To: design. From: engineering manager. Subject: kick-off, flexible bellows for ISO 63 vacuum lines.

Our customers connect pumps to chambers with rigid pipe. Pipe errors, heat growth and pump vibration then load the tool. They need a flexible bellows with an ISO-K 63 flange at each end. Plan for 1,500 a year at a works cost of no more than €120 each.

**It must mate with**
- ISO 1609 joints: flange 95 mm across and 12 mm thick, with a 70 mm centring recess 4.5 mm deep. The back has a claw groove from 80 to 90 mm diameter, 2 mm deep.
- ISO-F bolt collars, held by a 3 mm wire ring in the rim, centred 5 mm from the sealing face.
- A line drawn for a free length of 152.4 ± 2 mm, face to face.
- Four M8 claws per flange, at any clock position, with 12 mm clear behind the flange.

**It must do**
- Squeeze 12 mm for fitting, by hand, with no more than 300 N.
- Stretch 5 mm, bend 8° either way and take 4 mm of sideways offset, each alone. Up to 2 mm of that offset comes and goes with the line's heat, 5,000 times in its life.
- Hold vacuum down to 10⁻⁸ mbar with the atmosphere outside. Helium leak rate: below 2 × 10⁻⁹ mbar l/s. No trapped gas pockets.
- Keep a clear bore of at least 56 mm.
- Bake with the line at 150 °C, the limit of its seals.
- Weigh under 1 kg as shipped, since one fitter holds it in place while closing the joints.
- Reach the customer with clean, undamaged sealing faces, and open without tools in gloved hands.

The pipe supports anchor both ends and limit their movement. Clamps, centring rings and seals belong to the line. Processes and suppliers are open.

# The design

**What the line does to the bellows**

1. **Vacuum pulls harder than the spring.** With folds of 64 mm inside and 82 mm outside diameter, the mean diameter is 73 mm. The atmosphere pushes the ends together with π/4 × 73² mm² × 0.101 N/mm² ≈ 420 N. The bellows cannot resist that at a useful softness, so the anchored pipe supports must carry it.

2. **Fitting is the hardest stroke.** The 12 mm squeeze moves the folds more than the stretch, bend or offset does. It sets the fold count, while the repeated 2 mm offset sets the fatigue test.

**The flexible wall**

3. **One formed metal ply.** A rubber hose loses because it outgasses and lets gas through at 10⁻⁸ mbar. A stack of edge-welded diaphragms would flex further than we need, but 13 folds take 26 diaphragms and 25 seams, which the €120 aim will not bear. A hydroformed tube has one straight seam. I choose 316L: it is ductile when annealed, and resists pitting better than 304L where the wall is thinnest.

4. **A 0.2 mm ply and 9 mm folds, for the fitter's hands.** I estimate 16 to 19 N/mm, so 12 mm takes 190 to 230 N. Stiffness rises with the cube of ply thickness: 0.3 mm would need 16 × 3.4 × 12 ≈ 650 N. Folds only 7 mm high would need 16 × (9/7)³ × 12 ≈ 410 N. Both exceed 300 N. The diameter ratio, 82/64 = 1.28, is moderate for forming.

5. **Thirteen folds at 7 mm pitch.** I estimate about 530 MPa of surface bending per millimetre of fold movement, against a formed yield near 520 MPa.
   - Twelve folds move 12/12 = 1.0 mm each and just pass yield.
   - Thirteen move 0.92 mm each, about 490 MPa. That is only 6% under yield, on estimates, so any lasting set after 12 mm must be measured; if it takes the free length outside its ± 2 mm, a fourteenth fold must be added, which still leaves 14.2 mm behind each flange.
   - Fifteen would make the bellows 107 mm long and leave (152.4 − 24 − 107)/2 = 10.7 mm behind each flange, too little for the claws.

   Thirteen folds with their cuffs take 93 mm. I rate the bellows at 15 mm in, 6.5 mm out, 10° of bend or 5 mm of offset, each alone.

6. **No tie rods and no liner.** Three M8 rods 150 mm long weigh 0.18 kg. On top of 0.80 kg, that leaves 20 g for all their lugs, and lugs outside the rim would block the bolt collar. A liner must clear 4 mm of offset all round, so inside the 64 mm roots it could be only 56 mm outside, and its walls would take the bore below 56 mm.

**From foil to flange**

7. **A separate neck at each end.** Running the 0.2 mm ply up to the flange would put foil where claws and spanners work. Turning flange and neck from one bar would cut away π/4 × (95² − 65²) × 19.7 mm³ ≈ 74 cm³ around each neck, about 0.6 kg of stainless steel. A stub of 65 × 1 mm 316L tube costs less. It is 27.2 mm long and leaves 17.7 mm between the flange's back and the cuff.

8. **Standard flanges in 304L.** The thick ring does not need the dearer grade. The recess is 70.2 mm, for play on the 70 mm ring. The claw groove runs all round, so claws fit at any clock position. A half-round rim groove of 1.5 mm radius takes the collar's wire ring.

9. **All four round welds lie on the vacuum side.** Welds outside would leave the 7.5 mm flange sockets and 2 mm cuff laps open to the vacuum as gas pockets. From inside, the same crevices open to the air. The beam enters through the recess and the open neck.

10. **Thin edges meet at each weld.**
    - At the flange, a groove 1.5 mm wide and 1 mm deep leaves a 0.55 mm lip beside the 1 mm neck. Without it, the heavy ring would draw the heat away.
    - At the bellows, the neck is thinned to a 0.45 mm spigot inside the 0.2 mm cuff.
    - Both fits have 0.1 mm play on diameter as drawn. Stock tube can vary by more, so a closer tube tolerance must be agreed, or the neck's end sized.

**Clean faces on arrival**

11. **A soft LDPE cap on each flange.** It covers the whole rim, and a bead snaps into the wire-ring groove, so the flange needs no extra feature. A thumb should peel it off. It must come off before baking.

**Making, at 1,500 a year**

- **Flange, 3,000:** turned from hollow bar. Bore, recess and sealing land are cut in one grip, so they run true to each other. The two face grooves are milled.
- **Neck, 3,000:** stock tube, faced, spigot turned, parted off and deburred. Bore and main outside stay as drawn.
- **Bellows, 1,500:** strip is rolled, butt welded and hydroformed over 14 pitches, 98 mm. Trimming 2.5 mm off each end leaves the end roots as cuffs.
- **Cap, 3,000:** injection moulded in a two-plate mould with a centre gate, and stripped off the core over its shallow bead.
- **Bought in:** hollow bar, tube, strip and LDPE. No finished parts are bought.

**Assembly, from the middle outwards**

1. Degrease the pieces and inspect the folds for dents.
2. In a jig, slip each spigot 2 mm into its cuff. Close a split copper ring round the cuff to draw it tight and chill it.
3. Laser weld each spigot's end to its cuff, under argon and without filler.
4. Slip on the flanges, with faces parallel and each lip flush with its neck's end. Weld from the recess.
5. Check the length, vacuum clean, dry and helium test.
6. Snap on the caps and bag.

**Check against the brief**

| Target | Verdict |
|---|---|
| Free length 152.4 ± 2 mm | Met as drawn; measured on each weldment |
| ISO-K and ISO-F interfaces | Met as drawn: 95 × 12 mm flange, recess 70.2 × 4.5 mm, claw groove 80 to 90 mm and 2 mm deep, 3 mm ring groove 5 mm from the face |
| 12 mm behind the flange | Met: 17.7 mm to the cuff |
| Squeeze 12 mm, up to 300 N | To be tested; estimate 190 to 230 N |
| Stretch 5 mm, bend 8° | To be tested; 0.38 and 0.39 mm per fold |
| Offset 4 mm | To be tested; 3 × 73 × 4/(13 × 91) = 0.74 mm at the end folds |
| 2 mm offset, 5,000 times | To be tested; 0.37 mm at the end folds |
| Pump vibration | Not shown; compare the bellows' natural frequencies with the pump's speeds |
| 10⁻⁸ mbar, leak rate | To be tested on the weldment |
| No trapped gas pockets | Met: sockets and laps open to the air |
| Bore 56 mm | Met: 63 mm when straight; 59 mm in line at 4 mm of offset |
| Bake at 150 °C | Met by the all-steel weldment, caps off |
| Under 1 kg | Met: 0.80 kg with caps |
| Clean faces, opened by hand | Faces covered; grip and peel force to be tested |
| €120 | Not costed; the formed ply, tube necks and 304L flanges serve it. Pieces, welding and leak test must be priced before release |

**Trade-offs I accept**

- The full 15 mm squeeze reaches an estimated 610 MPa, past yield, and may leave a slight set. This rating stays open: it must drop towards 12 mm if the free length leaves its ± 2 mm. It is for fitting, not for steady cycling.
- Movements add up in the folds: 12 mm of squeeze with 4 mm of offset exceeds the rating.
- Each cuff weld lies only about 0.5 mm from the first fold, so the fatigue test must watch it.
- Nothing in the bellows stops over-travel, and it must never be twisted.
- Wet chlorides can pit the thin ply. A dented or leaking bellows is replaced whole.

design.py (build123d, millimetres) builds the pieces and their assembly, and ends with product, the parts list, where each made piece names the folder of its shop programs. Its other words: bodies: what moves as one, the first standing still; joins: how the copies of a body hold; joints: a tree, each at 0 in the pose drawn; holds_by: the pair that keeps a setting, or hand, or load; flexible: thin and springy; springs: their two ends; order: each copy with the way it comes from, and how far; show: about six seconds of the product at work; stands: false if it is held, hung or bolted down; mounted: what a wall, door or bench holds; beside: lies by the product; flexes: a piece that bends as the hinge; part_of: the larger machine; yearly: how many are made in a year; spec: the ratings, loads, sizes and flows of such a product; turn: leaves its place by turning.

FILE: design.py
"""Flexible vacuum bellows with ISO-K 63 flanges, 6 inches long, and its two dust caps."""
from math import radians, tan

from build123d import *


LENGTH = 152.4  # face to face, free
SQUEEZE, STRETCH, BEND = 15, 6.5, 10  # travel in mm and bend in degrees, each alone

# Flange: ISO 1609, ISO-K 63
FLANGE_D, FLANGE_T = 95, 12
RECESS_D, RECESS_DEPTH = 70.2, 4.5  # takes the ISO 63 centring ring
CLAW_IN, CLAW_OUT, CLAW_DEPTH = 80, 90, 2  # groove for ISO-K claw clamps
RING_R, RING_AT = 1.5, 5  # rim groove for the retaining ring of an ISO-F bolt collar
EDGE, BURR = 0.5, 0.2
RELIEF_W = 1.5  # groove that parts the weld lip from the flange's mass
RELIEF_DEPTH = 1
RELIEF_D = RECESS_D - 2 * EDGE - RELIEF_W  # a chamfer leads from the recess wall into it

# Bellows: round convolutions come off the former with flat crowns and roots
CROWNS, PITCH, CROWN_D, ROOT_D = 13, 7, 82, 64
PLY = 0.2
FOLDS = CROWNS + 1  # as formed, from mid-crown to mid-crown; the two end roots are the cuffs
FORMED_L = FOLDS * PITCH
TRIM = 2.5  # the half crown that is trimmed off beyond each cuff
BELLOWS_L = FORMED_L - 2 * TRIM

# Neck: a stub of bright tube, flush with the flange's weld lip at one end and inside the bellows' cuff at the other
NECK_D, BORE = 65, 63
SPIGOT_L, LAP = 5, 2  # the end that is thinned to a weld lip, and how far the cuff covers it
PLAY = 0.1  # in the flange and in the cuff
SOCKET_D, SPIGOT_D = NECK_D + PLAY, ROOT_D - PLAY
NECK_L = (LENGTH - BELLOWS_L) / 2 - RECESS_DEPTH + LAP

# Dust cap
CAP_H, CAP_WALL, CAP_R, DRAFT = 15, 1.2, 0.6, 0.6
CAP_BORE = FLANGE_D + 0.3
BEAD_D, BEAD_W = FLANGE_D - 0.6, 2.4  # snaps into the flange's rim groove
BEAD_AT = CAP_WALL + RING_AT - 1  # presses on the groove's front edge and draws the cap home
CAP_X, CAP_Y = 160, -25  # where the caps lie when taken off

AXIS_Z = FLANGE_D / 2


def corners(section, *places):
    """The corners of a section at these (r, z)."""
    return [section.vertices().sort_by_distance(place)[0] for place in places]


def make_flange():
    """Sealing land on z = 0, back toward +z."""
    rim, recess, socket = FLANGE_D / 2, RECESS_D / 2, SOCKET_D / 2
    with BuildPart() as flange:
        with BuildSketch(Plane.XZ) as section:
            Polygon((recess, 0), (rim, 0), (rim, FLANGE_T), (socket, FLANGE_T), (socket, RECESS_DEPTH),
                    (recess, RECESS_DEPTH), align=None)
            chamfer(corners(section, (recess, RECESS_DEPTH), (recess, 0), (rim, 0), (rim, FLANGE_T),
                            (socket, FLANGE_T)), EDGE)
            with Locations((CLAW_IN / 2, FLANGE_T)):
                Rectangle((CLAW_OUT - CLAW_IN) / 2, CLAW_DEPTH, align=(Align.MIN, Align.MAX), mode=Mode.SUBTRACT)
            with Locations((RELIEF_D / 2, RECESS_DEPTH)):
                Rectangle(RELIEF_W, RELIEF_DEPTH, align=(Align.CENTER, Align.MIN), mode=Mode.SUBTRACT)
            with Locations((rim, RING_AT)):
                Circle(RING_R, mode=Mode.SUBTRACT)
            chamfer(corners(section, (CLAW_IN / 2, FLANGE_T), (CLAW_OUT / 2, FLANGE_T),
                            (rim, RING_AT - RING_R), (rim, RING_AT + RING_R)), BURR)
        revolve(axis=Axis.Z)
    return flange.part


def make_neck():
    """Flange end on z = 0, spigot toward +z."""
    bore, tube, spigot = BORE / 2, NECK_D / 2, SPIGOT_D / 2
    shoulder = NECK_L - SPIGOT_L
    with BuildPart() as neck:
        with BuildSketch(Plane.XZ) as section:
            Polygon((bore, 0), (tube, 0), (tube, shoulder - (tube - spigot)), (spigot, shoulder), (spigot, NECK_L),
                    (bore, NECK_L), align=None)
            chamfer(corners(section, (bore, 0)), BURR)
        revolve(axis=Axis.Z)
    return neck.part


def make_bellows():
    """Along z from 0."""
    # Drawn as the envelope of the folds before trimming; the former makes them from PLY and FOLDS
    with BuildPart() as bellows:
        with BuildSketch():
            Circle(CROWN_D / 2)
            Circle(ROOT_D / 2, mode=Mode.SUBTRACT)
        extrude(amount=FORMED_L)
    return bellows.part


def make_cap():
    """Closed end on z = 0, open toward +z."""
    root, slope = CAP_BORE / 2, tan(radians(DRAFT))
    below, above, mouth = ((root + (z - CAP_WALL) * slope, z) for z in (BEAD_AT - BEAD_W / 2, BEAD_AT + BEAD_W / 2, CAP_H))
    with BuildPart() as cap:
        with BuildSketch(Plane.XZ) as section:
            with BuildLine():
                Polyline(below, (root, CAP_WALL), (0, CAP_WALL), (0, 0), (root + CAP_WALL, 0),
                         (root + CAP_WALL + CAP_H * slope, CAP_H), mouth, above)
                ThreePointArc(above, (BEAD_D / 2, BEAD_AT), below)
            make_face()
            fillet(corners(section, (root, CAP_WALL), below, above), CAP_R)
            fillet(corners(section, (root + CAP_WALL, 0)), CAP_R + CAP_WALL)
        revolve(axis=Axis.Z)
    return cap.part


if __name__ == "__main__":
    flange, neck, bellows, cap = make_flange(), make_neck(), make_bellows(), make_cap()
    near = Location((0, -LENGTH / 2, AXIS_Z), (-90, 0, 0))
    far = Location((0, LENGTH / 2, AXIS_Z), (90, 0, 0))
    assembly = Compound(children=[
        near * flange,  # Flange-1
        far * flange,  # Flange-2
        near * Location((0, 0, RECESS_DEPTH)) * neck,  # Neck-1
        far * Location((0, 0, RECESS_DEPTH)) * neck,  # Neck-2
        near * Location((0, 0, (LENGTH - FORMED_L) / 2)) * bellows,  # Bellows-1
        Location((-CAP_X, CAP_Y, 0)) * cap,  # Cap-1
        Location((CAP_X, CAP_Y, CAP_H), (180, 0, 0)) * cap,  # Cap-2
    ])

WELDMENT = ["Flange-1", "Neck-1", "Bellows-1", "Neck-2", "Flange-2"]
product = {
    "name": "Flexible vacuum bellows, ISO-K 63 x 6 inches",
    "yearly": 1500,
    "part_of": "vacuum line",
    "pieces": {
        "Flange": {"folder": "flange", "material": "stainless steel 304L", "finish": "stainless"},
        "Neck": {"folder": "neck", "material": "stainless steel 316L", "finish": "stainless"},
        "Bellows": {"folder": "bellows", "material": "stainless steel 316L", "finish": "stainless", "flexible": True},
        "Cap": {"folder": "cap", "material": "LDPE", "finish": "#e04a38 plastic"},
    },
    "bodies": {"fixed end": ["Flange-2", "Neck-2", "Bellows-1"], "free end": ["Flange-1", "Neck-1"]},
    # Four laser welds without filler, all round on the vacuum side, under argon, in a jig that sets lap and length.
    # The beam reaches each spigot's end through the neck; a split copper ring draws the cuff tight and chills it.
    "joins": [["Bellows-1", "Neck-1", "weld"], ["Bellows-1", "Neck-2", "weld"],
              ["Neck-1", "Flange-1", "weld"], ["Neck-2", "Flange-2", "weld"]],
    # The bellows alone guides and returns the free end; the pipes move it and limit its travel.
    # Fitted with 5 mm of sideways offset instead, its end folds move 0.93 each, against 1.15 at full squeeze.
    "joints": [{"name": "flex", "type": "turn-slide", "on": "fixed end", "moves": "free end",
                "at": [0, 0, AXIS_Z], "axis": [0, 1, 0], "about": [0, 0, 1],
                "range": {"slide": [-STRETCH, SQUEEZE], "turn": [-BEND, BEND]},
                "flexes": "Bellows-1", "holds_by": "load"}],
    "springs": [{"copy": "Bellows-1", "from": ["fixed end", [0, BELLOWS_L / 2, AXIS_Z]],
                 "to": ["free end", [0, -BELLOWS_L / 2, AXIS_Z]]}],
    "stands": False, "mounted": ["Flange-2"],  # in use both flanges are clamped, each to its pipe
    "beside": ["Cap-1", "Cap-2"],  # taken off for use
    "order": [
        {"put": ["Bellows-1"]},
        {"put": ["Neck-2"], "from": [0, 1, 0], "travel": 30},
        {"put": ["Neck-1"], "from": [0, -1, 0], "travel": 30},
        {"put": ["Flange-2"], "from": [0, 1, 0], "travel": 30},
        {"put": ["Flange-1"], "from": [0, -1, 0], "travel": 30},
        {"put": ["Cap-1", "Cap-2"], "from": [0, 0, 1], "travel": 30},  # they ship snapped over the rims
    ],
    "show": [
        {"move": {"flex.slide": SQUEEZE}, "seconds": 1},
        {"move": {"flex.slide": -STRETCH}, "seconds": 1.4},
        {"move": {"flex.slide": 0}, "seconds": 0.6},
        {"move": {"flex.turn": BEND}, "seconds": 0.8},
        {"move": {"flex.turn": -BEND}, "seconds": 1.4},
        {"move": {"flex.turn": 0}, "seconds": 0.8},
    ],
    "spec": {
        "size": [LENGTH, FLANGE_D, FLANGE_D], "grams": 800,  # size without the caps, mass with them
        "mates": [["Flange-1", "ISO-K63 flange", [0, -LENGTH / 2, AXIS_Z], [0, -1, 0]],
                  ["Flange-2", "ISO-K63 flange", [0, LENGTH / 2, AXIS_Z], [0, 1, 0]]],
        "vacuum": WELDMENT, "wetted": WELDMENT, "mbar": 1e-8, "bake_c": 150, "range_c": [-20, 150],  # caps off
        "loads": [{"in": "Bellows-1", "bar": -1}],
        "flows": [{"of": "vacuum", "bar": -1, "in": [0, FLANGE_T - LENGTH / 2, AXIS_Z],
                   "out": [0, LENGTH / 2 - FLANGE_T, AXIS_Z], "bore": 60}],
    },
}
